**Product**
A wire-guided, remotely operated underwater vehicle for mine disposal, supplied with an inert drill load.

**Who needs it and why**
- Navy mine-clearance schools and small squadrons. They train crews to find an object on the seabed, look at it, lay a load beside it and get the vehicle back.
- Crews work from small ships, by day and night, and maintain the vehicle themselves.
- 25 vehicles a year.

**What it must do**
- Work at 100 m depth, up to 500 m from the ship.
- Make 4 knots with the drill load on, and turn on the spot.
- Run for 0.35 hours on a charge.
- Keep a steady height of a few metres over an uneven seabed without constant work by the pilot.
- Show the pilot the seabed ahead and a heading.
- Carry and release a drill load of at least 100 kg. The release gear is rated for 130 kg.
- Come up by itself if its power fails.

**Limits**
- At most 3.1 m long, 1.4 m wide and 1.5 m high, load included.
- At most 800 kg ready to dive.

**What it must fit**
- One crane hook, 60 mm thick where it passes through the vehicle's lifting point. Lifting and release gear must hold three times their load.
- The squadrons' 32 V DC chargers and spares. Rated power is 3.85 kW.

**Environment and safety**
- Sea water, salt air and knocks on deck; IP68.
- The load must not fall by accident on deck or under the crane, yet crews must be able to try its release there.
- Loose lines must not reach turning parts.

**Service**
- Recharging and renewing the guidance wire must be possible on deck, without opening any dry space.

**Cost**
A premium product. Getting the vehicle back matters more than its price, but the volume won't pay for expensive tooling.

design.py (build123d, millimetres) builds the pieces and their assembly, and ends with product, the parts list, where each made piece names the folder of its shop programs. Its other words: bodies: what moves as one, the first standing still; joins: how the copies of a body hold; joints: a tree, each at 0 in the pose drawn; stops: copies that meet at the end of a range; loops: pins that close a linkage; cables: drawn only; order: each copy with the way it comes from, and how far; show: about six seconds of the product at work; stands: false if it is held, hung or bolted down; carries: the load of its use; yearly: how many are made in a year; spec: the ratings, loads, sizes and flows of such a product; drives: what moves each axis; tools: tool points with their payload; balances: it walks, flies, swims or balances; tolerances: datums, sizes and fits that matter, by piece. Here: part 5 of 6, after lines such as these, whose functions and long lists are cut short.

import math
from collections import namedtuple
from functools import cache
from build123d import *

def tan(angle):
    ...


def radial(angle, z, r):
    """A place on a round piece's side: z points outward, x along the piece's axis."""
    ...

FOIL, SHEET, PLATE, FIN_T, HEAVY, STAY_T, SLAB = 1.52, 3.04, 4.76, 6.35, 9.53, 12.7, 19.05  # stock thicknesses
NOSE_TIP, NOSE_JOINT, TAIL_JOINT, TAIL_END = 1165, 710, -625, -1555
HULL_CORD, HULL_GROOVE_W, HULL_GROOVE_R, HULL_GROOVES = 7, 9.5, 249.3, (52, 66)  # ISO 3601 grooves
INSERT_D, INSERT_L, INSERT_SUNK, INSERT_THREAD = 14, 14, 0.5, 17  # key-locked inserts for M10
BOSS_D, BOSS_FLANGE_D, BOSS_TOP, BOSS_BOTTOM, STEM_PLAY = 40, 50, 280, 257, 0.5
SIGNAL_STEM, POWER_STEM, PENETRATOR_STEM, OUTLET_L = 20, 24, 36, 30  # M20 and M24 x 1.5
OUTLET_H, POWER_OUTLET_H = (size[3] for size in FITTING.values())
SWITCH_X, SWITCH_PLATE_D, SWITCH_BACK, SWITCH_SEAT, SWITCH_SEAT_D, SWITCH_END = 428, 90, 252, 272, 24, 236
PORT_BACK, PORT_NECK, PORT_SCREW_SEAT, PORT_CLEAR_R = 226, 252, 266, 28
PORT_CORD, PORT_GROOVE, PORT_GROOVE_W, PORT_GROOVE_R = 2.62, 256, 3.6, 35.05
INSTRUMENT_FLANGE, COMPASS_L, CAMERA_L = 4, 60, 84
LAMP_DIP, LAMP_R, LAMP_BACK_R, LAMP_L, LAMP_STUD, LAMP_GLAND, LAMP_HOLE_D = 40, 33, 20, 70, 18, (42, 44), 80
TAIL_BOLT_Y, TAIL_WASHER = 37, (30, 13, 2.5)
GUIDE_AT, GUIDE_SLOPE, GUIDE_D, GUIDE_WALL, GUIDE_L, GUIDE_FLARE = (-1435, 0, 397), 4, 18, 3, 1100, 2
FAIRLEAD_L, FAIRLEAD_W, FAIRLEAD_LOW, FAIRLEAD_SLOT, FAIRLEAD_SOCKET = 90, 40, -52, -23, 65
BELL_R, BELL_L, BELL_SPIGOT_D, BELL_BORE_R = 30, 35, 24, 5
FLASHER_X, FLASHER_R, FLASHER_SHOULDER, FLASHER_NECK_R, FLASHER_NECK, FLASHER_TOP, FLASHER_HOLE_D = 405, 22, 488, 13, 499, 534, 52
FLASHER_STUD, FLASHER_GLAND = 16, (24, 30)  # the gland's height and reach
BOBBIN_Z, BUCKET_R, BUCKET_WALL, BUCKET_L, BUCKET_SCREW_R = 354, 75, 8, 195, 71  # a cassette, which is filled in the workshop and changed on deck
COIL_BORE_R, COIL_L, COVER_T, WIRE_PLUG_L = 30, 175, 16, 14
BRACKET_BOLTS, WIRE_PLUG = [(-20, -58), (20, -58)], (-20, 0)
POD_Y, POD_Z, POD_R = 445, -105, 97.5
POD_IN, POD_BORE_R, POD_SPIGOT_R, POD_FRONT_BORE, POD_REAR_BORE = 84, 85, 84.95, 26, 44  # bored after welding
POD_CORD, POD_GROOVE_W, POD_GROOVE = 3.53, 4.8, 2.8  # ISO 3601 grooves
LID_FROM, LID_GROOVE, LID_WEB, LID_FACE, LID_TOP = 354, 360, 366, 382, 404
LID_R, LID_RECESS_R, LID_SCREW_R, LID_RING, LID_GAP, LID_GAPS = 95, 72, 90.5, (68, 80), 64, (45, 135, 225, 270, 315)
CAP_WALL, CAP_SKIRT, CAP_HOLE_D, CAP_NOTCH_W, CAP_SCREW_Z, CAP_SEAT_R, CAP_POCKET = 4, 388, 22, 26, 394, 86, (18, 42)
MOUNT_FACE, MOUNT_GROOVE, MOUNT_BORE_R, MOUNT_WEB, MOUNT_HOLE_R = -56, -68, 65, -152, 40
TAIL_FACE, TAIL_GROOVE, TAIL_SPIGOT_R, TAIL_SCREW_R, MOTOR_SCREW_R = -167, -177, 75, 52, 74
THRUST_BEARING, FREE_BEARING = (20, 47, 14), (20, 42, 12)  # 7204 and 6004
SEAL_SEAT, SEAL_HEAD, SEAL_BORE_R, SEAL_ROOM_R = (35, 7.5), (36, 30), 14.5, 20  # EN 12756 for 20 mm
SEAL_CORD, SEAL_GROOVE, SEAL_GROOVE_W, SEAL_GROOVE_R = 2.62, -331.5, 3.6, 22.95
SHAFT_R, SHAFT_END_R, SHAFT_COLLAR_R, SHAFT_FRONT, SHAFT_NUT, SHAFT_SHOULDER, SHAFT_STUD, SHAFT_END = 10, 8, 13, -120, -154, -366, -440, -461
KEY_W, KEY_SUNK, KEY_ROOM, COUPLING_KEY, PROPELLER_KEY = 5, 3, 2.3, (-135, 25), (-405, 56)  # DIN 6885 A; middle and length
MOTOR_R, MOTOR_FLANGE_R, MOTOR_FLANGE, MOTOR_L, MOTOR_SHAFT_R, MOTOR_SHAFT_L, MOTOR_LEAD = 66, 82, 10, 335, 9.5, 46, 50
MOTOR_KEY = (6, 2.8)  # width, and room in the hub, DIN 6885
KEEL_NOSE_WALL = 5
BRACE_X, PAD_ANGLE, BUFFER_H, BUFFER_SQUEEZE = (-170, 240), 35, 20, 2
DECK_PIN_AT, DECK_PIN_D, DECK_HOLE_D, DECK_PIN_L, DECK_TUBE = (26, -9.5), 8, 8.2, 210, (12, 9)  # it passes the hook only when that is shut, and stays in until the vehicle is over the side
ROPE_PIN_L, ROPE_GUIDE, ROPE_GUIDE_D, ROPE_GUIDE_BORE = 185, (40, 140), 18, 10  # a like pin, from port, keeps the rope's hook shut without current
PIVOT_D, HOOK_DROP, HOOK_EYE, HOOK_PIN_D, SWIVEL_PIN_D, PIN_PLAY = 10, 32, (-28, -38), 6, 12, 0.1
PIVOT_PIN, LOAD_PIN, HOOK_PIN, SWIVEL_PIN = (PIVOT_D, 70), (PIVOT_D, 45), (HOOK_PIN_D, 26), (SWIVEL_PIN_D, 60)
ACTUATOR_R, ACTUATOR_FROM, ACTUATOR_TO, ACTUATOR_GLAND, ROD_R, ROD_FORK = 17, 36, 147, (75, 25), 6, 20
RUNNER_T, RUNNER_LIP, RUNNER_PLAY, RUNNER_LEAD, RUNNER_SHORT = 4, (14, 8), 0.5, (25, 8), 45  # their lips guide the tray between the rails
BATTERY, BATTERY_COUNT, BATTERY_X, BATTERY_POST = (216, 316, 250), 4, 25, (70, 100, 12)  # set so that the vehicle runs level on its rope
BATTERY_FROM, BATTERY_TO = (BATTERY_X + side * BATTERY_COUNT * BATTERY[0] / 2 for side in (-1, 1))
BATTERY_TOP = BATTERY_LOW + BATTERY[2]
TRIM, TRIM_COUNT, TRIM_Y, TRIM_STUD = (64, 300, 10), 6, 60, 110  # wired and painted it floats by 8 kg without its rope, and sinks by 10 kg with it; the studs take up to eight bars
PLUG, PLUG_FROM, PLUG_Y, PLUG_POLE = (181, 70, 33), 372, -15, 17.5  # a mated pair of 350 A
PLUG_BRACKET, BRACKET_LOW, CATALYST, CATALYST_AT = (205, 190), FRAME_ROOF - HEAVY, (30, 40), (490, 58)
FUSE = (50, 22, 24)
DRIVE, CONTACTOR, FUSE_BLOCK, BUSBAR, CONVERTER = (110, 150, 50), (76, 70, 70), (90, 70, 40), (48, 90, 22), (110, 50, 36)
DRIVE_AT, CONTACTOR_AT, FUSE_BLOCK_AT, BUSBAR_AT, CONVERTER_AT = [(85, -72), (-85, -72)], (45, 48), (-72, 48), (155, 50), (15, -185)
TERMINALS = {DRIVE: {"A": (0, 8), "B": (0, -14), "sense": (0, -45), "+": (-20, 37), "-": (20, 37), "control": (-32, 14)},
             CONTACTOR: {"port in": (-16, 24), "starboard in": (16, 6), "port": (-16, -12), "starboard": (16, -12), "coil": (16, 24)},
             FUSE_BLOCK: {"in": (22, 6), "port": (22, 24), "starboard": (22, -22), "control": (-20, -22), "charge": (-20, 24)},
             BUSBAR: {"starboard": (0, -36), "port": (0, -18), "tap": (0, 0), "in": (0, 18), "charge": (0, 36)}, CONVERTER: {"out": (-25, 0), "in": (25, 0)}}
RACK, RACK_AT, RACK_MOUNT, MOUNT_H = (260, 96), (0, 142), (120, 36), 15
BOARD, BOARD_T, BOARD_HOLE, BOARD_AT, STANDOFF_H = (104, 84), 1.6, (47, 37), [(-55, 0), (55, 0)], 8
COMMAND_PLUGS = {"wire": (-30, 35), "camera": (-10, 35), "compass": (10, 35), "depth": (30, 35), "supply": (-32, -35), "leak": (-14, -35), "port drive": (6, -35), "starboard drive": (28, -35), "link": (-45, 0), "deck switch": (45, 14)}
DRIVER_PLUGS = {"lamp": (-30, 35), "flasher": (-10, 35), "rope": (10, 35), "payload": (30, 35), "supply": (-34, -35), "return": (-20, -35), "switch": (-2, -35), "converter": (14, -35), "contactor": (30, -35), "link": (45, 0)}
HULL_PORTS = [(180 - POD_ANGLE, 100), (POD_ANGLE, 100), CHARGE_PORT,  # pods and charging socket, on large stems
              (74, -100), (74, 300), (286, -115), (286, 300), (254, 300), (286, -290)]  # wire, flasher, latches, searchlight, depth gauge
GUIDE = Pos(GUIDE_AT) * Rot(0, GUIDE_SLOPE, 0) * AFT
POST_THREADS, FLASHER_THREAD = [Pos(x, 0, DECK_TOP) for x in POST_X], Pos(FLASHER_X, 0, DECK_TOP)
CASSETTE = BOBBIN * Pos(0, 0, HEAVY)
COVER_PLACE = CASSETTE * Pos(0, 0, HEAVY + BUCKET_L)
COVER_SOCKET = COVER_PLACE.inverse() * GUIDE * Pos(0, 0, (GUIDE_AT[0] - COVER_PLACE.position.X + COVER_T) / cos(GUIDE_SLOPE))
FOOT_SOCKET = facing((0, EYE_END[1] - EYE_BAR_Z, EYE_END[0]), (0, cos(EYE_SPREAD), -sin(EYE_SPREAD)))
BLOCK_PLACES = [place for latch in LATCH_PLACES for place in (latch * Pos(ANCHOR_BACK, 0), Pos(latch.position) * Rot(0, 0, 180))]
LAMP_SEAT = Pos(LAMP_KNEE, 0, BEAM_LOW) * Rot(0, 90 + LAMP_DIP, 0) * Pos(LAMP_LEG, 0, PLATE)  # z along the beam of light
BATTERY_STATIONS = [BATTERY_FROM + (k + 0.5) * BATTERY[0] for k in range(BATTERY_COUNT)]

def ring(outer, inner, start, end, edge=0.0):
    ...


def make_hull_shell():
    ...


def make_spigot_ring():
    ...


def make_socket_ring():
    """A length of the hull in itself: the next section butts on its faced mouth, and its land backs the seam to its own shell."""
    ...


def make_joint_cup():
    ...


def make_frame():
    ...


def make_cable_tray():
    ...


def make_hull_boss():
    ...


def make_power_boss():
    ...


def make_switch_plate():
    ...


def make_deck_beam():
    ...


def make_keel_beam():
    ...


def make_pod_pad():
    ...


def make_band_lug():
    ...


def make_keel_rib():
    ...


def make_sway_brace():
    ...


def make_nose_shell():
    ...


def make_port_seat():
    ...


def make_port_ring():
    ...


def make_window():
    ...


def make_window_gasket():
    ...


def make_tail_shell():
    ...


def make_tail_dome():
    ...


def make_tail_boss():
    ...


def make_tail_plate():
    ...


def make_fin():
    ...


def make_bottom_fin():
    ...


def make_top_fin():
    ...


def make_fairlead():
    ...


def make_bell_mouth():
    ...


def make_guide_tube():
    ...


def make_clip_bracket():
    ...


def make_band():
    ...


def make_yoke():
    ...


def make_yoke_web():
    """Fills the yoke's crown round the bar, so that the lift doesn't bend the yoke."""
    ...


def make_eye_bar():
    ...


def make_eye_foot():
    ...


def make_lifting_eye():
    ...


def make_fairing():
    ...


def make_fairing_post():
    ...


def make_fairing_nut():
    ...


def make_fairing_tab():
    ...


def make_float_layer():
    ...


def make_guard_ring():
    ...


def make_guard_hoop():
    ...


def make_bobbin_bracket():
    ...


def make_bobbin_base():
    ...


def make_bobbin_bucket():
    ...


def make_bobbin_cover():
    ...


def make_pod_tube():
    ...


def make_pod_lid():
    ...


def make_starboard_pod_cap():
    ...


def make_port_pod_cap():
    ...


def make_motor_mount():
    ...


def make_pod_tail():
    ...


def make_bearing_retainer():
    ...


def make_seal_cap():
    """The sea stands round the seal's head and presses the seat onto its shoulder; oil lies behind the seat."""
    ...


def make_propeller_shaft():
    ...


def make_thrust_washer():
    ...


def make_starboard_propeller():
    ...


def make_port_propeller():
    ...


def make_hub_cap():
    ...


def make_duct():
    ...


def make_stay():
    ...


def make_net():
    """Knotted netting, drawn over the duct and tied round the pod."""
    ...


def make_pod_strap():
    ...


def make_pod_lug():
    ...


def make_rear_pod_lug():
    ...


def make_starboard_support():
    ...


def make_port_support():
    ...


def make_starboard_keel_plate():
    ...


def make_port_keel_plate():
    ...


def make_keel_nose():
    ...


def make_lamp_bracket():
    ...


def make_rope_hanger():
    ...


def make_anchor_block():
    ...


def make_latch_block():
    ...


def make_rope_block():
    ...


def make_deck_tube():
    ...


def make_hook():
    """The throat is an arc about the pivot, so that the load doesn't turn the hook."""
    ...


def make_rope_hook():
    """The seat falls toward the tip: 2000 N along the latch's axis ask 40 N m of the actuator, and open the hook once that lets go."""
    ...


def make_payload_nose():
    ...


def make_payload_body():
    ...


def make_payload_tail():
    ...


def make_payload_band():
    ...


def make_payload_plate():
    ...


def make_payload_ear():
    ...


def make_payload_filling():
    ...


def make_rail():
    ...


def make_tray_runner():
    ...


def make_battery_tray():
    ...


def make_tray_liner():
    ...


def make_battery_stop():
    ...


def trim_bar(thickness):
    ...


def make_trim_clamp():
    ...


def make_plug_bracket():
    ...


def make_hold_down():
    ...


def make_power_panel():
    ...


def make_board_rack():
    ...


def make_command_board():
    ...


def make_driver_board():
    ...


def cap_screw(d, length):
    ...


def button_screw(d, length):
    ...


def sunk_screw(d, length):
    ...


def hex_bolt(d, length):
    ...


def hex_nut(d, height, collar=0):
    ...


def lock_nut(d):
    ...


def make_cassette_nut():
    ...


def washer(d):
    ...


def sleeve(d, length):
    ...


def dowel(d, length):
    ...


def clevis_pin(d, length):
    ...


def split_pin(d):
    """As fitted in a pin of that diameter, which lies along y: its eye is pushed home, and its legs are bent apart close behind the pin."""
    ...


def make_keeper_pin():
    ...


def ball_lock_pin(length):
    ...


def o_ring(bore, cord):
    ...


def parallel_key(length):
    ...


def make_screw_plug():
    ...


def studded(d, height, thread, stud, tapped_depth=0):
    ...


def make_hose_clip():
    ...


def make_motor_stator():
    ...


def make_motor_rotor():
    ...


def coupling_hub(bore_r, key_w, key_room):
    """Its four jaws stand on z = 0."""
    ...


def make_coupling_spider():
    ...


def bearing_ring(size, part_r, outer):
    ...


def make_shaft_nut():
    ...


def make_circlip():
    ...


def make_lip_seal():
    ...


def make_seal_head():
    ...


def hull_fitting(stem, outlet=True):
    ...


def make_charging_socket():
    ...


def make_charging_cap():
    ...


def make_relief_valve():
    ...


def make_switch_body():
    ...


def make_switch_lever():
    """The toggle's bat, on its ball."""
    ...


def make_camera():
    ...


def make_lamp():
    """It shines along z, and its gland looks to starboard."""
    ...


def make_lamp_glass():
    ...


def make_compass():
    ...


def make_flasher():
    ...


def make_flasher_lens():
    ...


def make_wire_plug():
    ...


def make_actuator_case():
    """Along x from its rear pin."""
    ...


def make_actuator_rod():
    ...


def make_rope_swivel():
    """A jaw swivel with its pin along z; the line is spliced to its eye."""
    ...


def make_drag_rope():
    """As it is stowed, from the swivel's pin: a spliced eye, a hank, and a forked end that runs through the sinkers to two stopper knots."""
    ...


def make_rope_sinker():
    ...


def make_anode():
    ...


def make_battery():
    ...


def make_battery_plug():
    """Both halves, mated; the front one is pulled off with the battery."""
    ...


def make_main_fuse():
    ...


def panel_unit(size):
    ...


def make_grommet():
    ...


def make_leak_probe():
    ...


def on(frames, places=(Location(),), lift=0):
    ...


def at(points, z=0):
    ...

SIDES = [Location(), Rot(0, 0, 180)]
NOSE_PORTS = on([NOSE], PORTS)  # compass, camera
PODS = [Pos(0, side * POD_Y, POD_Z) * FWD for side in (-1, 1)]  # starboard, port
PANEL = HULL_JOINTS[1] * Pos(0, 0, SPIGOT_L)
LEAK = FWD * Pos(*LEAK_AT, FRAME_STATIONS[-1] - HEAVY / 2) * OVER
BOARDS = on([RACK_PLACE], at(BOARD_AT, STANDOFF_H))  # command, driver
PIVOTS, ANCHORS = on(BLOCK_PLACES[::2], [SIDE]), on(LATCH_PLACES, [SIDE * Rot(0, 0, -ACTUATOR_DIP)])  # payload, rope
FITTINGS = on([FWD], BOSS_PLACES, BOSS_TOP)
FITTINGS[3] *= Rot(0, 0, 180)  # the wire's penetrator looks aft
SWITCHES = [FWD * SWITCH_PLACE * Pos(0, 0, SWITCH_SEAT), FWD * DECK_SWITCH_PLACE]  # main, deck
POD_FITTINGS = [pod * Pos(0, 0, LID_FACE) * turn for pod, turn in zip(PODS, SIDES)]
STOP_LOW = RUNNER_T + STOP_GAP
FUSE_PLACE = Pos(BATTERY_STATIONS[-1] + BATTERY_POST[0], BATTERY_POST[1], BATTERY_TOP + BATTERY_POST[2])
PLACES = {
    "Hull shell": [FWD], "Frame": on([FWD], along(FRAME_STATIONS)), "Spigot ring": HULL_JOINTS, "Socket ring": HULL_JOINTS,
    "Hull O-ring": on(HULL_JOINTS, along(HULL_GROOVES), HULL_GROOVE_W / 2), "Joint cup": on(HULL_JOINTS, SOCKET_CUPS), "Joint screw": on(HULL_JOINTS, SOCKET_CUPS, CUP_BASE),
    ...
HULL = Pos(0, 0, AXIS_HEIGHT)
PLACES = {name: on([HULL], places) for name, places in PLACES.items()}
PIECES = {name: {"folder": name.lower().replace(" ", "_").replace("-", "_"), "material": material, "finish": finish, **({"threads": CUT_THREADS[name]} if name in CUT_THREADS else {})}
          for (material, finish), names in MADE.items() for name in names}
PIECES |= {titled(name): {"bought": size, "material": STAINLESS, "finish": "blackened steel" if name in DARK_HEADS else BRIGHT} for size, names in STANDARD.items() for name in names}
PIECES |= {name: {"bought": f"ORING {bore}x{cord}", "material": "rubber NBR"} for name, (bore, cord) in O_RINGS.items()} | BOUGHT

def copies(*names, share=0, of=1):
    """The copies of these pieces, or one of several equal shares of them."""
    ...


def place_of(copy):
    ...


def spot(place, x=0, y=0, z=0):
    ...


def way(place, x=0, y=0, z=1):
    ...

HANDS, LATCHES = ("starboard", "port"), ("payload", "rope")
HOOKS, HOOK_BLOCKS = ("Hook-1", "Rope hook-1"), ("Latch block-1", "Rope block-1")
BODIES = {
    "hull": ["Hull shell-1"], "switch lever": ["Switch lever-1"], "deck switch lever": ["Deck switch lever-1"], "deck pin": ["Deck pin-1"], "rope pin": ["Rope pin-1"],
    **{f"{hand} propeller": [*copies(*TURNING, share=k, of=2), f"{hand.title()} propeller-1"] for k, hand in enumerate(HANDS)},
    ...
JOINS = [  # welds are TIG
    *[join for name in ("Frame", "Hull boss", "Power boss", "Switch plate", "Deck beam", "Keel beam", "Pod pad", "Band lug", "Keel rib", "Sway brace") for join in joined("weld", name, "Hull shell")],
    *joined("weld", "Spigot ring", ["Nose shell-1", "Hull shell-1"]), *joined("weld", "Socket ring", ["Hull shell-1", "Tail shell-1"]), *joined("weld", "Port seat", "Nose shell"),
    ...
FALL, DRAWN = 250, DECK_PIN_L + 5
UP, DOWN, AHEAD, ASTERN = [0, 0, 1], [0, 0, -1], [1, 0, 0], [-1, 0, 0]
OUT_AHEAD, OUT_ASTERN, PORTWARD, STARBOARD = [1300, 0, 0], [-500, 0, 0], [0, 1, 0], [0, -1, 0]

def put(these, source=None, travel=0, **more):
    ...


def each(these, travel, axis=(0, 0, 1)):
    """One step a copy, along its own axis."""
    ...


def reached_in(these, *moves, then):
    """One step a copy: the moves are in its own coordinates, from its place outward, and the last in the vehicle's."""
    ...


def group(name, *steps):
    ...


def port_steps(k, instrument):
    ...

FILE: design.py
def pod_steps(k):
    hand, out = HANDS[k], [0, 2 * k - 1, 0]

    def own(*names):
        return copies(*names, share=k, of=2)
    thrust = zip(own("Thrust bearing inner ring"), own("Thrust bearing outer ring"))
    return [
        group(f"{hand} shaft", put(own("Propeller shaft")), put(own("Free bearing inner ring", "Free bearing outer ring"), ASTERN, 240), put(own("Circlip"), ASTERN, 240),
              *[put(list(rings), AHEAD, 110) for rings in thrust], put(own("Shaft nut"), AHEAD, 80)),
        group(f"{hand} seal cap", put(own("Seal cap")), put(own("Face seal seat"), ASTERN, 40), put(own("Seal cap O-ring"), AHEAD, 20)),
        group(f"{hand} motor", put(own("Motor stator", "Motor rotor")), put(own("Motor hub"), ASTERN, 40), *each(own("Motor hub screw"), 25)),
        group(f"{hand} tube", put(own("Pod tube")), put(own("Pod lug", "Rear pod lug"), [0, 1 - 2 * k, 0], 40)),
        group(f"{hand} lid", put(own("Pod lid")), put(own("Pod O-ring")[1:], ASTERN, 20), put(f"Motor penetrator-{k + 3}", AHEAD, 70), put(f"Power nut-{k + 4}", ASTERN, 30)),
        group(f"{hand} cap", put(f"{hand.title()} pod cap-1"), *each(own("Pod cap sleeve"), 30)),
        group(f"{hand} pod", put(own("Pod tail")), *each(own("Stay"), 120, axis=(1, 0, 0)), put(own("Duct"), ASTERN, 40), put(f"@{hand} shaft", AHEAD, 330), put(own("Bearing retainer"), AHEAD, 80), put(own("Retainer screw"), AHEAD, 90),
              *each(own("Coupling key"), 100), put(own("Shaft hub"), AHEAD, 50), *each(own("Shaft hub screw"), 140), put(own("Coupling spider"), AHEAD, 30), put(own("Lip seal"), ASTERN, 220), put(f"@{hand} seal cap", ASTERN, 170),
              put(own("Seal cap screw"), ASTERN, 170), *each([f"Screw plug-{k + 1}"], 100), put(own("Pod tail O-ring"), AHEAD, 120), put(own("Motor mount"), AHEAD, 130), put(own("Pod tail screw"), AHEAD, 140),
              put(own("Pod O-ring")[:1], AHEAD, 30), put(f"@{hand} motor", AHEAD, 80), put(own("Motor screw"), AHEAD, 370), put(f"@{hand} tube", AHEAD, 400), *each(own("Tube screw"), 90),
              put(own("Pod strap"), AHEAD, 500), put(f"@{hand} lid", AHEAD, 50), put(own("Lid screw"), AHEAD, 60),
              put(own("Face seal head"), ASTERN, 160), put(own("Thrust washer"), ASTERN, 130), *reached_in(own("Propeller key"), (0, 0, 10), then=OUT_ASTERN), put(f"{hand.title()} propeller-1", ASTERN, 130),
              put(own("Hub cap"), ASTERN, 50), put(own("Propeller nut"), ASTERN, 50), put(own("Net"), in_place="tied")),
        put(own("Support dowel"), out, 60), put(f"{hand.title()} support-1", out, 120), put(own("Support screw"), out, 160), put(f"@{hand} pod", out, 140),
        put(own("Lug screw"), DOWN, 60), *each(own("Strap screw", "Edge screw"), 80), put(f"@{hand} cap", AHEAD, 110), *each(own("Pod cap screw"), 40),
    ]


def pin_steps(name, number):
    return [put(f"{name} pin-{number}", STARBOARD, 80), put(f"{name} washer-{number}", PORTWARD, 20), put(f"{name} split pin-{number}", in_place="opened")]

def latch_steps(k):
    latch, block, tube = LATCHES[k], BLOCK_PLACES[2 * k], [] if k else [put("Deck tube-1", STARBOARD, 20)]
    return [
        group(f"{latch} latch", put(HOOK_BLOCKS[k]), *tube, put(HOOKS[k], way(block, z=-1), 70), *pin_steps("Pivot", 2 * k + 1), put(copies(f"{latch.title()} actuator", f"{latch.title()} actuator rod"), way(block, -1, 0, 0), 40),
              *pin_steps("Hook", k + 1), put(f"Anchor block-{k + 1}", UP, 70), *pin_steps("Pivot", 2 * k + 2)),
        put(f"@{latch} latch", DOWN, 100), *each(copies("Latch screw", share=k, of=2), 120),
    ]


ORDER = [
    group("cage", put("Rail-1"), *[put(frame, path=[[0, 0, -6], OUT_AHEAD]) for frame in copies("Frame")], put("Rail-2", path=[[0, 0, 6], OUT_AHEAD]), put(copies("Cable tray", "Plug bracket"), AHEAD, 1100)),
    put("Hull shell-1"), put("@cage", AHEAD, 1300), put("Socket ring-1", AHEAD, 110), put("Spigot ring-2", ASTERN, 40), *each(copies("Joint insert", share=1, of=2), 30),
    *each(copies("Hull boss", "Power boss"), 40), *each("Switch plate", 40), put("Deck beam-1", UP, 30), put("Keel beam-1", DOWN, 30), put("Rope hanger-1", DOWN, 30),
    *each("Pod pad", 70), *each("Band lug", 30, axis=(1, 0, 0)), put(copies("Keel rib", "Sway brace"), DOWN, 150),
    *each([*copies("Motor penetrator")[:2], *copies("Signal penetrator", "Depth gauge", "Relief valve")], 70), put(copies("Charging socket", "Charging cap"), way(FITTINGS[2]), 70),
    *reached_in(copies("Power nut")[:3] + copies("Penetrator nut")[:2], (0, 0, -15), (0, 60, 0), (0, 0, -130), then=OUT_AHEAD), *reached_in(copies("Penetrator nut")[2:], (0, 0, -145), then=OUT_AHEAD),
    put(copies("Main switch", "Switch lever"), [0, -1, 0], 70), put(copies("Deck switch", "Deck switch lever"), way(SWITCHES[1]), 70),
    put("Band-1", [0, 1, 0], 300), put("Band-2", [0, -1, 0], 300), *each("Band screw", 250),
    group("yoke", put("Yoke-1"), put(copies("Yoke web"), DOWN, 220)),
    group("eye", put("Lifting eye-1"), *[put(foot, way(place_of(foot) * FOOT_SOCKET, z=-1), 40) for foot in copies("Eye foot")], put("@yoke", DOWN, 60), put("Eye bar-1", AHEAD, 240)),
    put("@eye", UP, 60), *each("Yoke screw", 60), *pod_steps(0), *pod_steps(1),
    put("Leak probe-1", path=[[-35, 0, 0], [0, 0, 50], OUT_AHEAD]), *[put(copies(name), path=[[0, 0, -45], OUT_AHEAD]) for name in ("Battery plug", "Plug screw", "Catalyst")],
    *[put(copies(name), path=[[0, 0, 50], OUT_ASTERN]) for name in ("Stop sleeve", "Battery stop", "Stop washer", "Stop screw")],
    *[group(f"{hand} runner", put(f"Tray runner-{k + 1}"), put(f"Runner sleeve-{k + 1}", UP, 10)) for k, hand in enumerate(HANDS)],
    group("battery", put("Battery tray-1"), *[put(f"@{hand} runner", DOWN, 20) for hand in HANDS], put(copies("Runner screw"), DOWN, 30), put(copies("Trim stud"), DOWN, TRIM_STUD + 10),
          *each("Tray liner", 20, axis=(0, 0, -1)), *each("Battery", 80), put("Main fuse-1", UP, 20), put(copies("Hold-down"), UP, 260), *each("Hold-down screw", 20)),
    put("@battery", AHEAD, 1300), *[put(copies(name), path=[[0, 0, 30], OUT_AHEAD]) for name in ("Tray washer", "Tray screw")],
    *[put(these, path=[[0, 0, TRIM_STUD], OUT_AHEAD]) for these in (*copies("Trim weight", "Trim clamp"), copies("Trim washer"), copies("Trim nut"))],
    group("rack", put("Board rack-1"), put(copies("Standoff"), AHEAD, 15), put(copies("Command board", "Driver board"), ASTERN, 30), put(copies("Board screw"), ASTERN, 30)),
    group("panel", put("Power panel-1"), put(copies("Grommet"), ASTERN, 20), put(copies("Motor drive", "Contactor", "Fuse block", "Busbar", "Converter", "Rack mount"), ASTERN, 100), put(copies("Unit screw"), ASTERN, 100),
          put("@rack", ASTERN, 80), put(copies("Rack screw"), ASTERN, 80)),
    put("@panel", ASTERN, 60), put(copies("Panel screw"), ASTERN, 110), put(copies("Hull O-ring", share=1, of=2), ASTERN, 130),
    group("tail", put("Tail shell-1"), put("Tail boss-1", AHEAD, 950), put("Tail dome-1", AHEAD, 620), put("Socket ring-2", AHEAD, 110), *each(copies("Top fin", "Bottom fin", "Fin"), 200, axis=(0, 1, 0)),
          put("Tail plate-1", ASTERN, 30), put(copies("Tail washer"), ASTERN, 20), put(copies("Tail bolt"), ASTERN, 60),
          put("Fairlead-1", UP, 50), *each("Fairlead screw", 70), put("Clip bracket-1", [0, -1, 0], 40), *each("Clip bracket screw", 40), *each("Fin nut", 30),
          *each("Hose clip", 60), *[put(screw, path=[way(clip, z=14), way(clip, 16, 0, 0), [0, 60, 0]]) for screw, clip in zip(copies("Clip screw"), PLACES["Hose clip"])], *reached_in("Clip nut", (0, 0, 7), then=[0, 60, 0])),
    put("@tail", ASTERN, 220),
    group("nose", put("Nose shell-1"), *reached_in("Port seat", (0, 0, -70), then=OUT_ASTERN), put("Spigot ring-1", ASTERN, 40), *each(copies("Joint insert", share=0, of=2), 30),
          *port_steps(0, "Compass-1"), *port_steps(1, "Camera-1"), put(copies("Hull O-ring", share=0, of=2), ASTERN, 50)),
    put("@nose", AHEAD, 110), *each("Joint cup", 30), *each("Joint screw", 45),
    group("cassette", put("Bobbin base-1"), put(copies("Cassette stud"), ASTERN, 45), put("Wire socket-1", AHEAD, 30), put("Wire coil-1", ASTERN, 30), put("Bobbin bucket-1", ASTERN, 200),
          put(copies("Bucket screw"), AHEAD, 30), put("Bobbin cover-1", ASTERN, 40), put(copies("Cover screw"), ASTERN, 40)),
    put("Bobbin bracket-1", UP, 180), put(copies("Bracket screw"), ASTERN, 40), put("@cassette", UP, 180), put(copies("Cassette nut"), AHEAD, 25),
    group("guide", put("Guide tube-1"), *each("Bell mouth", 30)), put("@guide", way(GUIDE), GUIDE_L + 60), *each("Keeper pin", 45),
    put(copies("Fairing post"), UP, 40), *[put(layer, UP, 230) for layer in copies("Float layer")],
    group("guard", put("Guard ring-1"), *[put(hoop, UP, 70) for hoop in copies("Guard hoop")]), put(copies("Flasher", "Flasher lens"), UP, 200), put("@guard", UP, 60),
    put("Fairing-1", UP, 420), put("Fairing tab-1", UP, 30), put(copies("Fairing nut"), UP, 30),
    *latch_steps(0), *latch_steps(1), put("Anode-1", DOWN, 100), put(copies("Anode screw"), DOWN, 100), *each("Sway pad", 40),
    put("Lamp bracket-1", way(LAMP_SEAT), 80), put(copies("Lamp screw"), DOWN, 60), put(copies("Lamp", "Lamp glass"), way(LAMP_SEAT), 40), *reached_in("Lamp nut", (0, 0, 14), then=[0, 80, 0]),
    group("payload", put("Payload body-1"), put("Payload band-1", ASTERN, 250), put("Payload nose-1", AHEAD, 20), put("Payload tail-1", ASTERN, 20), put(copies("Payload ear"), UP, 20),
          put("Payload filling-1", in_place="poured"), put("Payload plate-1", ASTERN, 20), put(copies("Payload screw"), ASTERN, 50)),
    put("@payload", DOWN, FALL), *pin_steps("Load", 1),  # in service the pin stays in, and the hook shuts under it
    put("Rope swivel-1", DOWN, FALL), *pin_steps("Swivel", 1), put(copies("Rope sinker"), DOWN, FALL), put("Drag rope-1", in_place="threaded"),
    put("Starboard keel plate-1", [0, -1, 0], 60), put("Port keel plate-1", [0, 1, 0], 60), put("Keel nose-1", way(LAMP_SEAT), 320), *each(copies("Keel sleeve", "Keel screw"), 40),
    *each(copies("Deck pin", "Rope pin"), DRAWN),
]


# ---------------------------------------------------------------- wiring
BEND, MAIN_D, POWER_D, MOTOR_CABLE_D, CORE_D, CHARGE_D, SIGNAL_D, WIRE_D = 3.4, 14, 10, 19, 8, 6, 4, 1.5  # bend radius in diameters; 50, 25, 2 x 16, 16, 6 and 1.5 mm2
RED_LEAD, BLACK_LEAD, GREY_LEAD = "red rubber", "black rubber", "grey rubber"


def cable(d, finish, *points, ends_on="hull"):
    """Straights between the points, and a bend at each."""
    points = [Vector(p.position if isinstance(p, Location) else p) for p in points]
    ways = [(b - a).normalized() for a, b in zip(points, points[1:])]
    through = [(points[0], ways[0])]
    for corner, come, go in zip(points[1:], ways, ways[1:]):
        reach = BEND * d * tan(come.get_angle(go) / 2)
        through += [(corner - come * reach, come), (corner + go * reach, go)]
    through.append((points[-1], ways[-1]))
    rows = [["hull", spot(HULL, *point), [round(v, 4) for v in heading]] for point, heading in through]
    rows[-1][0] = ends_on
    return {"d": d, "finish": finish, "through": rows}


def terminal(size, where, name):
    return PANEL * Pos(where) * Pos(*TERMINALS[size][name], PLATE + size[2])


def plug(board, name):
    return BOARDS[board] * Pos(*(COMMAND_PLUGS, DRIVER_PLUGS)[board][name], BOARD_T)


def loop(start, height, end):
    """From a point at the power panel, out behind it to that height, and back to another."""
    start, end = (Vector(p.position if isinstance(p, Location) else p) for p in (start, end))
    return [start, *[(PANEL.position.X - height, p.Y, p.Z) for p in (start, end)], end]


def lane(x, y, z, height, end):
    """Aft from x through the frames and the panel, then round to a terminal."""
    return loop((x, y, z), height, end)


def stem(k, r, ahead=0, aside=0):
    """Inward from a hull fitting to that radius."""
    return [FITTINGS[k] * Pos(ahead, aside, z) for z in (-PENETRATOR_STEM, r - BOSS_TOP)]


def outlet(fitting, length, height=OUTLET_H):
    return [fitting * Pos(x, 0, height) for x in (OUTLET_L, OUTLET_L + length)]


def post(k, side, z, off=0):
    return BATTERY_STATIONS[k] + side * (BATTERY_POST[0] + off), BATTERY_POST[1], BATTERY_TOP + z


def pole(side, *stations):
    return [(x, PLUG_Y + side * PLUG_POLE, BRACKET_LOW - PLUG[2] / 2) for x in stations]


def instrument_lead(k, length, y, end):
    """With a bight, so that the nose can be drawn off before it is unplugged."""
    return cable(SIGNAL_D, GREY_LEAD, *[NOSE_PORTS[k] * Pos(0, 0, PORT_BACK - length - z) for z in (0, 35)], NOSE_BIGHTS[k], *lane(NOSE_JOINT + 80, y, 204.5, 50, end))


def motor_leads(k):
    """Two cores and a lead of four signal cores in the hull, one cable through the support, and in the pod loops that let the lid come 200 mm out."""
    side, pod, plug_end, motor_end = 2 * k - 1, PODS[k], LID_FACE - PENETRATOR_STEM, MOUNT_FACE + MOTOR_L
    leads = [cable(MOTOR_CABLE_D, BLACK_LEAD, *outlet(FITTINGS[k], 30, POWER_OUTLET_H), (204, side * 319, POD_Z), (LID_FACE + POWER_OUTLET_H, side * 319, POD_Z), POD_FITTINGS[k] * Pos(OUTLET_L, 0, POWER_OUTLET_H))]
    for name, d, finish, (start, corner) in (("A", CORE_D, RED_LEAD, stem(k, 205, aside=-5 * side)), ("B", CORE_D, BLACK_LEAD, stem(k, 205, aside=5 * side)), ("sense", SIGNAL_D, GREY_LEAD, stem(k, 216, ahead=-8.5))):
        leads.append(cable(d, finish, start, *loop(corner, 86, terminal(DRIVE, DRIVE_AT[k], name))))
    core, sense = [(5, 0), (61, 0), (61, 56), (-MOTOR_LEAD, 56), (-MOTOR_LEAD, 0)], [(0, 8), (0, 60), (-45, 60), (-45, -30), (0, -30)]
    for d, finish, frame, turns, level in ((CORE_D, RED_LEAD, pod, core, 316.5), (CORE_D, BLACK_LEAD, pod * SIDES[1], core, 316.5), (SIGNAL_D, GREY_LEAD, pod, sense, 330)):
        leads.append(cable(d, finish, *on([frame], at(turns[:1], plug_end) + at(turns, level) + at(turns[-1:], motor_end))))
    return leads


def latch_lead(k):
    fitting, gland = FITTINGS[5 + k], (ANCHORS[k] * Pos(ACTUATOR_GLAND[0], 0, -ACTUATOR_GLAND[1])).position
    start, corner = (place.position for place in outlet(fitting, max(15, gland.X - fitting.position.X - OUTLET_L)))
    turns = [(corner.X, corner.Y, gland.Z)] + [(gland.X, corner.Y, gland.Z)] * (corner.X > gland.X + 1)
    return cable(SIGNAL_D, BLACK_LEAD, start, corner, *turns, gland, ends_on=f"{LATCHES[k]} actuator")


NOSE_BIGHTS, OVER_POSTS = [(960, 20, -10), (1060, 80, 20)], 61
PLUG_TO, FUSE_LEAD = PLUG_FROM + PLUG[0], (FUSE_PLACE * Pos(FUSE[0] - 11, 0, FUSE[2] / 2)).position
WIRE_IN, FLASHER_OUT = (FITTINGS[k] * Pos(OUTLET_L, 0, OUTLET_H) for k in (3, 4))
LAMP_IN = LAMP_SEAT * radial(270, *LAMP_GLAND)
CABLES = [
    *[cable(MAIN_D, BLACK_LEAD, post(k, 1, 8, 9), post(k + 1, -1, 8, 9)) for k in range(BATTERY_COUNT - 1)],
    cable(MAIN_D, RED_LEAD, FUSE_LEAD, (PLUG_TO + 50, FUSE_LEAD.Y, FUSE_LEAD.Z), *pole(1, PLUG_TO + 50, PLUG_TO)),
    cable(MAIN_D, BLACK_LEAD, post(0, -1, BATTERY_POST[2]), post(0, -1, OVER_POSTS), (PLUG_TO + 80, BATTERY_POST[1], BATTERY_TOP + OVER_POSTS), *pole(-1, PLUG_TO + 80, PLUG_TO)),
    cable(MAIN_D, RED_LEAD, *pole(1, PLUG_FROM, BATTERY_FROM + 20), *lane(-630, 170, 62, 95, terminal(FUSE_BLOCK, FUSE_BLOCK_AT, "in"))),
    cable(MAIN_D, BLACK_LEAD, *pole(-1, PLUG_FROM, BATTERY_FROM), *lane(-650, 156, 76, 140, terminal(BUSBAR, BUSBAR_AT, "in"))),
    *[cable(POWER_D, RED_LEAD, *loop(terminal(FUSE_BLOCK, FUSE_BLOCK_AT, hand), height, terminal(CONTACTOR, CONTACTOR_AT, f"{hand} in"))) for hand, height in zip(HANDS, (110, 110))],
    *[cable(POWER_D, RED_LEAD, *loop(terminal(CONTACTOR, CONTACTOR_AT, hand), height, terminal(DRIVE, where, "+"))) for hand, where, height in zip(HANDS, DRIVE_AT, (110, 110))],
    *[cable(POWER_D, BLACK_LEAD, *loop(terminal(BUSBAR, BUSBAR_AT, hand), height, terminal(DRIVE, where, "-"))) for hand, where, height in zip(HANDS, DRIVE_AT, (90, 90))],
    *motor_leads(0), *motor_leads(1),
    cable(CHARGE_D, RED_LEAD, *stem(2, 205, aside=4), *lane(300, 163, 124, 85, terminal(FUSE_BLOCK, FUSE_BLOCK_AT, "charge"))),
    cable(CHARGE_D, BLACK_LEAD, *stem(2, 205, aside=-4), *lane(300, 157, 132, 110, terminal(BUSBAR, BUSBAR_AT, "charge"))),
    cable(SIGNAL_D, RED_LEAD, *loop(terminal(FUSE_BLOCK, FUSE_BLOCK_AT, "control"), 90, plug(1, "supply"))),
    cable(SIGNAL_D, BLACK_LEAD, *loop(terminal(BUSBAR, BUSBAR_AT, "tap"), 85, plug(1, "return"))),
    *[cable(SIGNAL_D, GREY_LEAD, *loop(*run)) for run in (
        (plug(1, "contactor"), 90, terminal(CONTACTOR, CONTACTOR_AT, "coil")), (plug(1, "converter"), 125, terminal(CONVERTER, CONVERTER_AT, "in")),
        (terminal(CONVERTER, CONVERTER_AT, "out"), 100, plug(0, "supply")), (plug(0, "link"), 50, plug(1, "link")),
        (plug(0, "port drive"), 105, terminal(DRIVE, DRIVE_AT[1], "control")), (plug(0, "starboard drive"), 120, terminal(DRIVE, DRIVE_AT[0], "control")))],
    cable(SIGNAL_D, GREY_LEAD, (SWITCH_X, -SWITCH_END, 0), *lane(SWITCH_X, -212, 0, 95, plug(1, "switch"))),
    cable(SIGNAL_D, GREY_LEAD, *[SWITCHES[1] * Pos(0, 0, SWITCH_END - SWITCH_SEAT - z) for z in (0, 25)], *lane(SWITCH_X, -208, -10, 145, plug(0, "deck switch"))),
    instrument_lead(0, COMPASS_L, 20, plug(0, "compass")), instrument_lead(1, CAMERA_L, 52, plug(0, "camera")),
    cable(SIGNAL_D, GREY_LEAD, *stem(3, 217), *lane(-200, 66, 208.5, 50, plug(0, "wire"))),
    cable(SIGNAL_D, GREY_LEAD, *stem(4, 222), *lane(210, -45, 213, 50, plug(1, "flasher"))),
    cable(SIGNAL_D, GREY_LEAD, *stem(5, 227), *lane(-170, 70, -205, 150, plug(1, "payload"))),
    cable(SIGNAL_D, GREY_LEAD, *stem(6, 213), *lane(250, 65, -200, 125, plug(1, "rope"))),
    cable(SIGNAL_D, GREY_LEAD, *stem(7, 222), *lane(205, 60, -204, 130, plug(1, "lamp"))),
    cable(SIGNAL_D, GREY_LEAD, *stem(8, 227), *lane(-350, 82, -205, 120, plug(0, "depth"))),
    cable(SIGNAL_D, GREY_LEAD, *[LEAK * Pos(0, 0, z) for z in (10, 35)], *lane(LEAK.position.X - 35, 76, -200, 130, plug(0, "leak"))),
    latch_lead(0), latch_lead(1),
    cable(SIGNAL_D, BLACK_LEAD, *outlet(FITTINGS[7], 250), LAMP_IN * Pos(0, 0, 16), LAMP_IN),
    cable(SIGNAL_D, BLACK_LEAD, FLASHER_OUT, FLASHER_OUT * Pos(FLASHER_X - HULL_PORTS[4][1] - OUTLET_L, 0), *[FLASHER_THREAD * Pos(0, y, FLASHER_GLAND[0]) for y in (FLASHER_OUT.position.Y, FLASHER_GLAND[1])]),
    cable(SIGNAL_D, BLACK_LEAD, WIRE_IN, WIRE_IN * Pos(25, 0), ((WIRE_IN * Pos(25, 0)).position.X, WIRE_IN.position.Y, BOBBIN_Z), *[CASSETTE * Pos(*WIRE_PLUG, z) for z in (-55, -WIRE_PLUG_L)]),
    cable(WIRE_D, BLACK_LEAD, *on([CASSETTE], [Pos(*WIRE_PLUG, WIRE_PLUG_L), Pos(*WIRE_PLUG, 70), Pos(20, 0, 70), Pos(20, 0, 25), Pos(COIL_BORE_R, 0, 25)])),  # plugged in before the coil is lowered
    cable(WIRE_D, BLACK_LEAD, CASSETTE * Pos(COIL_BORE_R, 0, COIL_L - 20), COVER_PLACE * COVER_SOCKET * Pos(0, 0, -COVER_T - 15), GUIDE * Pos(0, 0, FAIRLEAD_L + BELL_L - 5)),
]


if __name__ == "__main__":
    assembly = Compound(children=[
        *[place * make_hull_shell() for place in PLACES["Hull shell"]],  # Hull shell
        *[place * make_frame() for place in PLACES["Frame"]],  # Frame
        *[place * make_spigot_ring() for place in PLACES["Spigot ring"]],  # Spigot ring
        *[place * make_socket_ring() for place in PLACES["Socket ring"]],  # Socket ring
        *[place * o_ring(2 * HULL_GROOVE_R, HULL_CORD) for place in PLACES["Hull O-ring"]],  # Hull O-ring
        *[place * make_joint_cup() for place in PLACES["Joint cup"]],  # Joint cup
        *[place * cap_screw(10, 20) for place in PLACES["Joint screw"]],  # Joint screw
        *[place * ring(INSERT_D / 2, 5, -INSERT_L, 0) for place in PLACES["Joint insert"]],  # Joint insert
        *[place * make_cable_tray() for place in PLACES["Cable tray"]],  # Cable tray
        *[place * make_rail() for place in PLACES["Rail"]],  # Rail
        *[place * make_hull_boss() for place in PLACES["Hull boss"]],  # Hull boss
        *[place * make_power_boss() for place in PLACES["Power boss"]],  # Power boss
        *[place * make_switch_plate() for place in PLACES["Switch plate"]],  # Switch plate
        *[place * make_deck_beam() for place in PLACES["Deck beam"]],  # Deck beam
        *[place * make_keel_beam() for place in PLACES["Keel beam"]],  # Keel beam
        *[place * make_rope_hanger() for place in PLACES["Rope hanger"]],  # Rope hanger
        *[place * make_pod_pad() for place in PLACES["Pod pad"]],  # Pod pad
        *[place * make_band_lug() for place in PLACES["Band lug"]],  # Band lug
        *[place * make_keel_rib() for place in PLACES["Keel rib"]],  # Keel rib
        *[place * make_sway_brace() for place in PLACES["Sway brace"]],  # Sway brace
        *[place * hull_fitting(POWER_STEM) for place in PLACES["Motor penetrator"]],  # Motor penetrator
        *[place * make_charging_socket() for place in PLACES["Charging socket"]],  # Charging socket
        *[place * make_charging_cap() for place in PLACES["Charging cap"]],  # Charging cap
        *[place * hull_fitting(SIGNAL_STEM) for place in PLACES["Signal penetrator"]],  # Signal penetrator
        *[place * hull_fitting(SIGNAL_STEM, False) for place in PLACES["Depth gauge"]],  # Depth gauge
        *[place * hex_nut(SIGNAL_STEM, SIGNAL_STEM / 2) for place in PLACES["Penetrator nut"]],  # Penetrator nut
        *[place * hex_nut(POWER_STEM, POWER_STEM / 2) for place in PLACES["Power nut"]],  # Power nut
        *[place * make_switch_body() for place in PLACES["Main switch"]],  # Main switch
        *[place * make_switch_lever() for place in PLACES["Switch lever"]],  # Switch lever
        *[place * make_switch_body() for place in PLACES["Deck switch"]],  # Deck switch
        *[place * make_switch_lever() for place in PLACES["Deck switch lever"]],  # Deck switch lever
        *[place * make_screw_plug() for place in PLACES["Screw plug"]],  # Screw plug
        *[place * make_relief_valve() for place in PLACES["Relief valve"]],  # Relief valve
        *[place * make_nose_shell() for place in PLACES["Nose shell"]],  # Nose shell
        *[place * make_port_seat() for place in PLACES["Port seat"]],  # Port seat
        *[place * make_port_ring() for place in PLACES["Port ring"]],  # Port ring
        *[place * make_window() for place in PLACES["Window"]],  # Window
        *[place * make_window_gasket() for place in PLACES["Window gasket"]],  # Window gasket
        *[place * o_ring(65, PORT_CORD) for place in PLACES["Window O-ring"]],  # Window O-ring
        *[place * cap_screw(5, 12) for place in PLACES["Port screw"]],  # Port screw
        *[place * cap_screw(5, 12) for place in PLACES["Instrument screw"]],  # Instrument screw, thread lock
        *[place * make_compass() for place in PLACES["Compass"]],  # Compass
        *[place * make_camera() for place in PLACES["Camera"]],  # Camera
        *[place * make_lamp_bracket() for place in PLACES["Lamp bracket"]],  # Lamp bracket
        *[place * cap_screw(6, 16) for place in PLACES["Lamp screw"]],  # Lamp screw, thread lock
        *[place * make_lamp() for place in PLACES["Lamp"]],  # Lamp
        *[place * make_lamp_glass() for place in PLACES["Lamp glass"]],  # Lamp glass
        *[place * lock_nut(10) for place in PLACES["Lamp nut"]],  # Lamp nut
        *[place * make_tail_shell() for place in PLACES["Tail shell"]],  # Tail shell
        *[place * make_tail_dome() for place in PLACES["Tail dome"]],  # Tail dome
        *[place * make_tail_boss() for place in PLACES["Tail boss"]],  # Tail boss
        *[place * make_tail_plate() for place in PLACES["Tail plate"]],  # Tail plate
        *[place * ring(TAIL_WASHER[0] / 2, TAIL_WASHER[1] / 2, 0, TAIL_WASHER[2]) for place in PLACES["Tail washer"]],  # Tail washer
        *[place * hex_bolt(12, 45) for place in PLACES["Tail bolt"]],  # Tail bolt
        *[place * make_fin() for place in PLACES["Fin"]],  # Fin
        *[place * make_top_fin() for place in PLACES["Top fin"]],  # Top fin
        *[place * make_bottom_fin() for place in PLACES["Bottom fin"]],  # Bottom fin
        *[place * make_fairlead() for place in PLACES["Fairlead"]],  # Fairlead
        *[place * make_bell_mouth() for place in PLACES["Bell mouth"]],  # Bell mouth
        *[place * make_guide_tube() for place in PLACES["Guide tube"]],  # Guide tube
        *[place * make_keeper_pin() for place in PLACES["Keeper pin"]],  # Keeper pin
        *[place * button_screw(6, 50) for place in PLACES["Fairlead screw"]],  # Fairlead screw
        *[place * lock_nut(6) for place in PLACES["Fin nut"]],  # Fin nut
        *[place * make_clip_bracket() for place in PLACES["Clip bracket"]],  # Clip bracket
        *[place * cap_screw(6, 20) for place in PLACES["Clip bracket screw"]],  # Clip bracket screw
        *[place * make_hose_clip() for place in PLACES["Hose clip"]],  # Hose clip
        *[place * hex_bolt(4, 10) for place in PLACES["Clip screw"]],  # Clip screw
        *[place * lock_nut(4) for place in PLACES["Clip nut"]],  # Clip nut
        *[place * make_band() for place in PLACES["Band"]],  # Band
        *[place * cap_screw(10, 20) for place in PLACES["Band screw"]],  # Band screw, thread lock
        *[place * make_yoke() for place in PLACES["Yoke"]],  # Yoke
        *[place * make_yoke_web() for place in PLACES["Yoke web"]],  # Yoke web
        *[place * cap_screw(10, 25) for place in PLACES["Yoke screw"]],  # Yoke screw, thread lock
        *[place * make_eye_bar() for place in PLACES["Eye bar"]],  # Eye bar
        *[place * make_eye_foot() for place in PLACES["Eye foot"]],  # Eye foot
        *[place * make_lifting_eye() for place in PLACES["Lifting eye"]],  # Lifting eye
        *[place * make_fairing() for place in PLACES["Fairing"]],  # Fairing
        *[place * make_fairing_post() for place in PLACES["Fairing post"]],  # Fairing post
        *[place * make_fairing_tab() for place in PLACES["Fairing tab"]],  # Fairing tab
        *[place * make_fairing_nut() for place in PLACES["Fairing nut"]],  # Fairing nut
        *[place * make_float_layer() for place in PLACES["Float layer"]],  # Float layer
        *[place * make_flasher() for place in PLACES["Flasher"]],  # Flasher
        *[place * make_flasher_lens() for place in PLACES["Flasher lens"]],  # Flasher lens
        *[place * make_guard_ring() for place in PLACES["Guard ring"]],  # Guard ring
        *[place * make_guard_hoop() for place in PLACES["Guard hoop"]],  # Guard hoop
        *[place * make_bobbin_bracket() for place in PLACES["Bobbin bracket"]],  # Bobbin bracket
        *[place * sunk_screw(8, 25) for place in PLACES["Bracket screw"]],  # Bracket screw, thread lock
        *[place * make_cassette_nut() for place in PLACES["Cassette nut"]],  # Cassette nut
        *[place * make_bobbin_base() for place in PLACES["Bobbin base"]],  # Bobbin base
        *[place * sunk_screw(6, 35) for place in PLACES["Cassette stud"]],  # Cassette stud, thread lock
        *[place * make_bobbin_bucket() for place in PLACES["Bobbin bucket"]],  # Bobbin bucket
        *[place * sunk_screw(4, 20) for place in PLACES["Bucket screw"]],  # Bucket screw
        *[place * ring(BUCKET_R - BUCKET_WALL - 0.3, COIL_BORE_R, 0, COIL_L, 2) for place in PLACES["Wire coil"]],  # Wire coil
        *[place * make_wire_plug() for place in PLACES["Wire socket"]],  # Wire socket
        *[place * make_bobbin_cover() for place in PLACES["Bobbin cover"]],  # Bobbin cover
        *[place * cap_screw(4, 25) for place in PLACES["Cover screw"]],  # Cover screw
        *[place * make_starboard_support() for place in PLACES["Starboard support"]],  # Starboard support
        *[place * make_port_support() for place in PLACES["Port support"]],  # Port support
        *[place * dowel(8, 24) for place in PLACES["Support dowel"]],  # Support dowel
        *[place * cap_screw(10, 30) for place in PLACES["Support screw"]],  # Support screw, thread lock
        *[place * button_screw(6, 10) for place in PLACES["Edge screw"]],  # Edge screw, thread lock
        *[place * make_pod_lug() for place in PLACES["Pod lug"]],  # Pod lug
        *[place * make_rear_pod_lug() for place in PLACES["Rear pod lug"]],  # Rear pod lug
        *[place * cap_screw(8, 20) for place in PLACES["Lug screw"]],  # Lug screw, thread lock
        *[place * make_pod_strap() for place in PLACES["Pod strap"]],  # Pod strap
        *[place * button_screw(6, 10) for place in PLACES["Strap screw"]],  # Strap screw, thread lock
        *[place * make_pod_tube() for place in PLACES["Pod tube"]],  # Pod tube
        *[place * make_pod_lid() for place in PLACES["Pod lid"]],  # Pod lid
        *[place * cap_screw(5, 16) for place in PLACES["Lid screw"]],  # Lid screw, thread lock
        *[place * sunk_screw(6, 20) for place in PLACES["Tube screw"]],  # Tube screw, thread lock
        *[place * make_starboard_pod_cap() for place in PLACES["Starboard pod cap"]],  # Starboard pod cap
        *[place * make_port_pod_cap() for place in PLACES["Port pod cap"]],  # Port pod cap
        *[place * sleeve(6, CAP_SEAT_R - LID_RING[1]) for place in PLACES["Pod cap sleeve"]],  # Pod cap sleeve
        *[place * button_screw(6, 16) for place in PLACES["Pod cap screw"]],  # Pod cap screw
        *[place * o_ring(2 * (POD_BORE_R - POD_GROOVE), POD_CORD) for place in PLACES["Pod O-ring"]],  # Pod O-ring
        *[place * o_ring(2 * (TAIL_SPIGOT_R - POD_GROOVE), POD_CORD) for place in PLACES["Pod tail O-ring"]],  # Pod tail O-ring

        *[place * o_ring(2 * SEAL_GROOVE_R, SEAL_CORD) for place in PLACES["Seal cap O-ring"]],  # Seal cap O-ring
        *[place * make_motor_mount() for place in PLACES["Motor mount"]],  # Motor mount
        *[place * make_motor_stator() for place in PLACES["Motor stator"]],  # Motor stator
        *[place * make_motor_rotor() for place in PLACES["Motor rotor"]],  # Motor rotor
        *[place * cap_screw(6, 20) for place in PLACES["Motor screw"]],  # Motor screw, thread lock
        *[place * coupling_hub(SHAFT_END_R, KEY_W, KEY_ROOM) for place in PLACES["Shaft hub"]],  # Shaft hub
        *[place * coupling_hub(MOTOR_SHAFT_R, *MOTOR_KEY) for place in PLACES["Motor hub"]],  # Motor hub
        *[place * make_coupling_spider() for place in PLACES["Coupling spider"]],  # Coupling spider
        *[place * ring(2.5, 0, -16, 0, 0.5) for place in PLACES["Shaft hub screw"]],  # Shaft hub screw, thread lock
        *[place * ring(2.5, 0, -16, 0, 0.5) for place in PLACES["Motor hub screw"]],  # Motor hub screw, thread lock
        *[place * make_pod_tail() for place in PLACES["Pod tail"]],  # Pod tail
        *[place * cap_screw(6, 25) for place in PLACES["Pod tail screw"]],  # Pod tail screw, thread lock
        *[place * make_bearing_retainer() for place in PLACES["Bearing retainer"]],  # Bearing retainer
        *[place * cap_screw(5, 16) for place in PLACES["Retainer screw"]],  # Retainer screw, thread lock
        *[place * make_propeller_shaft() for place in PLACES["Propeller shaft"]],  # Propeller shaft
        *[place * bearing_ring(THRUST_BEARING, 15, False) for place in PLACES["Thrust bearing inner ring"]],  # Thrust bearing inner ring
        *[place * bearing_ring(THRUST_BEARING, 15, True) for place in PLACES["Thrust bearing outer ring"]],  # Thrust bearing outer ring
        *[place * make_shaft_nut() for place in PLACES["Shaft nut"]],  # Shaft nut
        *[place * make_circlip() for place in PLACES["Circlip"]],  # Circlip
        *[place * bearing_ring(FREE_BEARING, 13.5, False) for place in PLACES["Free bearing inner ring"]],  # Free bearing inner ring
        *[place * bearing_ring(FREE_BEARING, 13.5, True) for place in PLACES["Free bearing outer ring"]],  # Free bearing outer ring
        *[place * make_lip_seal() for place in PLACES["Lip seal"]],  # Lip seal
        *[place * make_seal_head() for place in PLACES["Face seal head"]],  # Face seal head
        *[place * ring(SEAL_SEAT[0] / 2, SHAFT_R + 0.5, 0, SEAL_SEAT[1], 0.5) for place in PLACES["Face seal seat"]],  # Face seal seat
        *[place * make_seal_cap() for place in PLACES["Seal cap"]],  # Seal cap
        *[place * cap_screw(5, 16) for place in PLACES["Seal cap screw"]],  # Seal cap screw, thread lock
        *[place * parallel_key(COUPLING_KEY[1]) for place in PLACES["Coupling key"]],  # Coupling key
        *[place * parallel_key(PROPELLER_KEY[1]) for place in PLACES["Propeller key"]],  # Propeller key
        *[place * make_thrust_washer() for place in PLACES["Thrust washer"]],  # Thrust washer
        *[place * make_starboard_propeller() for place in PLACES["Starboard propeller"]],  # Starboard propeller
        *[place * make_port_propeller() for place in PLACES["Port propeller"]],  # Port propeller
        *[place * make_hub_cap() for place in PLACES["Hub cap"]],  # Hub cap
        *[place * lock_nut(12) for place in PLACES["Propeller nut"]],  # Propeller nut
        *[place * make_duct() for place in PLACES["Duct"]],  # Duct
        *[place * make_stay() for place in PLACES["Stay"]],  # Stay
        *[place * make_net() for place in PLACES["Net"]],  # Net
        *[place * make_starboard_keel_plate() for place in PLACES["Starboard keel plate"]],  # Starboard keel plate
        *[place * make_port_keel_plate() for place in PLACES["Port keel plate"]],  # Port keel plate
        *[place * make_keel_nose() for place in PLACES["Keel nose"]],  # Keel nose
        *[place * sleeve(8, KEEL_NOSE_WALL) for place in PLACES["Keel sleeve"]],  # Keel sleeve
        *[place * button_screw(8, 16) for place in PLACES["Keel screw"]],  # Keel screw, thread lock
        *[place * make_latch_block() for place in PLACES["Latch block"]],  # Latch block
        *[place * make_rope_block() for place in PLACES["Rope block"]],  # Rope block
        *[place * make_anchor_block() for place in PLACES["Anchor block"]],  # Anchor block
        *[place * make_deck_tube() for place in PLACES["Deck tube"]],  # Deck tube
        *[place * ball_lock_pin(DECK_PIN_L) for place in PLACES["Deck pin"]],  # Deck pin
        *[place * ball_lock_pin(ROPE_PIN_L) for place in PLACES["Rope pin"]],  # Rope pin
        *[place * cap_screw(6, 45) for place in PLACES["Latch screw"]],  # Latch screw, thread lock
        *[place * clevis_pin(*PIVOT_PIN) for place in PLACES["Pivot pin"]],  # Pivot pin
        *[place * washer(PIVOT_D) for place in PLACES["Pivot washer"]],  # Pivot washer
        *[place * split_pin(PIVOT_D) for place in PLACES["Pivot split pin"]],  # Pivot split pin
        *[place * make_hook() for place in PLACES["Hook"]],  # Hook
        *[place * make_rope_hook() for place in PLACES["Rope hook"]],  # Rope hook
        *[place * clevis_pin(*HOOK_PIN) for place in PLACES["Hook pin"]],  # Hook pin
        *[place * washer(HOOK_PIN_D) for place in PLACES["Hook washer"]],  # Hook washer
        *[place * split_pin(HOOK_PIN_D) for place in PLACES["Hook split pin"]],  # Hook split pin
        *[place * clevis_pin(*LOAD_PIN) for place in PLACES["Load pin"]],  # Load pin
        *[place * washer(PIVOT_D) for place in PLACES["Load washer"]],  # Load washer
        *[place * split_pin(PIVOT_D) for place in PLACES["Load split pin"]],  # Load split pin
        *[place * clevis_pin(*SWIVEL_PIN) for place in PLACES["Swivel pin"]],  # Swivel pin
        *[place * washer(SWIVEL_PIN_D) for place in PLACES["Swivel washer"]],  # Swivel washer
        *[place * split_pin(SWIVEL_PIN_D) for place in PLACES["Swivel split pin"]],  # Swivel split pin
        *[place * make_actuator_case() for place in PLACES["Payload actuator"]],  # Payload actuator
        *[place * make_actuator_rod() for place in PLACES["Payload actuator rod"]],  # Payload actuator rod
        *[place * make_actuator_case() for place in PLACES["Rope actuator"]],  # Rope actuator
        *[place * make_actuator_rod() for place in PLACES["Rope actuator rod"]],  # Rope actuator rod
        *[place * studded(30, BUFFER_H, 8, 13) for place in PLACES["Sway pad"]],  # Sway pad
        *[place * make_anode() for place in PLACES["Anode"]],  # Anode
        *[place * cap_screw(6, 25) for place in PLACES["Anode screw"]],  # Anode screw
        *[place * make_rope_swivel() for place in PLACES["Rope swivel"]],  # Rope swivel
        *[place * make_drag_rope() for place in PLACES["Drag rope"]],  # Drag rope
        *[place * make_rope_sinker() for place in PLACES["Rope sinker"]],  # Rope sinker
        *[place * make_payload_nose() for place in PLACES["Payload nose"]],  # Payload nose
        *[place * make_payload_body() for place in PLACES["Payload body"]],  # Payload body
        *[place * make_payload_tail() for place in PLACES["Payload tail"]],  # Payload tail
        *[place * make_payload_band() for place in PLACES["Payload band"]],  # Payload band
        *[place * make_payload_plate() for place in PLACES["Payload plate"]],  # Payload plate
        *[place * make_payload_filling() for place in PLACES["Payload filling"]],  # Payload filling
        *[place * cap_screw(4, 16) for place in PLACES["Payload screw"]],  # Payload screw
        *[place * make_payload_ear() for place in PLACES["Payload ear"]],  # Payload ear
        *[place * make_battery_tray() for place in PLACES["Battery tray"]],  # Battery tray
        *[place * make_tray_liner() for place in PLACES["Tray liner"]],  # Tray liner
        *[place * make_tray_runner() for place in PLACES["Tray runner"]],  # Tray runner
        *[place * cap_screw(4, 12) for place in PLACES["Runner screw"]],  # Runner screw, thread lock
        *[place * sleeve(8, RUNNER_T) for place in PLACES["Runner sleeve"]],  # Runner sleeve
        *[place * make_battery() for place in PLACES["Battery"]],  # Battery
        *[place * make_hold_down() for place in PLACES["Hold-down"]],  # Hold-down
        *[place * button_screw(4, 6) for place in PLACES["Hold-down screw"]],  # Hold-down screw, thread lock
        *[place * make_main_fuse() for place in PLACES["Main fuse"]],  # Main fuse
        *[place * make_battery_stop() for place in PLACES["Battery stop"]],  # Battery stop
        *[place * sleeve(8, STOP_LOW) for place in PLACES["Stop sleeve"]],  # Stop sleeve
        *[place * washer(8) for place in PLACES["Stop washer"]],  # Stop washer
        *[place * cap_screw(8, 45) for place in PLACES["Stop screw"]],  # Stop screw, thread lock
        *[place * washer(8) for place in PLACES["Tray washer"]],  # Tray washer
        *[place * cap_screw(8, 25) for place in PLACES["Tray screw"]],  # Tray screw, nylon patch
        *[place * make_plug_bracket() for place in PLACES["Plug bracket"]],  # Plug bracket
        *[place * make_battery_plug() for place in PLACES["Battery plug"]],  # Battery plug
        *[place * cap_screw(6, 40) for place in PLACES["Plug screw"]],  # Plug screw, nylon patch
        *[place * studded(*CATALYST, 8, 9) for place in PLACES["Catalyst"]],  # Catalyst
        *[place * trim_bar(TRIM[2]) for place in PLACES["Trim weight"]],  # Trim weight
        *[place * make_trim_clamp() for place in PLACES["Trim clamp"]],  # Trim clamp
        *[place * washer(8) for place in PLACES["Trim washer"]],  # Trim washer
        *[place * hex_bolt(8, TRIM_STUD) for place in PLACES["Trim stud"]],  # Trim stud, thread lock
        *[place * lock_nut(8) for place in PLACES["Trim nut"]],  # Trim nut
        *[place * make_power_panel() for place in PLACES["Power panel"]],  # Power panel
        *[place * make_grommet() for place in PLACES["Grommet"]],  # Grommet
        *[place * cap_screw(6, 16) for place in PLACES["Panel screw"]],  # Panel screw, thread lock
        *[place * panel_unit(DRIVE) for place in PLACES["Motor drive"]],  # Motor drive
        *[place * panel_unit(CONTACTOR) for place in PLACES["Contactor"]],  # Contactor
        *[place * panel_unit(FUSE_BLOCK) for place in PLACES["Fuse block"]],  # Fuse block
        *[place * panel_unit(BUSBAR) for place in PLACES["Busbar"]],  # Busbar
        *[place * panel_unit(CONVERTER) for place in PLACES["Converter"]],  # Converter
        *[place * make_leak_probe() for place in PLACES["Leak probe"]],  # Leak probe
        *[place * cap_screw(4, 8) for place in PLACES["Unit screw"]],  # Unit screw, thread lock
        *[place * studded(15, MOUNT_H, 4, 10, 6) for place in PLACES["Rack mount"]],  # Rack mount
        *[place * make_board_rack() for place in PLACES["Board rack"]],  # Board rack
        *[place * button_screw(4, 8) for place in PLACES["Rack screw"]],  # Rack screw, thread lock
        *[place * ring(2.1, 1.5, 0, STANDOFF_H) for place in PLACES["Standoff"]],  # Standoff
        *[place * make_command_board() for place in PLACES["Command board"]],  # Command board
        *[place * make_driver_board() for place in PLACES["Driver board"]],  # Driver board
        *[place * cap_screw(3, 6) for place in PLACES["Board screw"]],  # Board screw, thread lock
    ])

product = {
    "name": "Remotely operated underwater vehicle for mine disposal",
    "yearly": 25,
    "pieces": PIECES,
    "bodies": BODIES,
    "joins": JOINS,
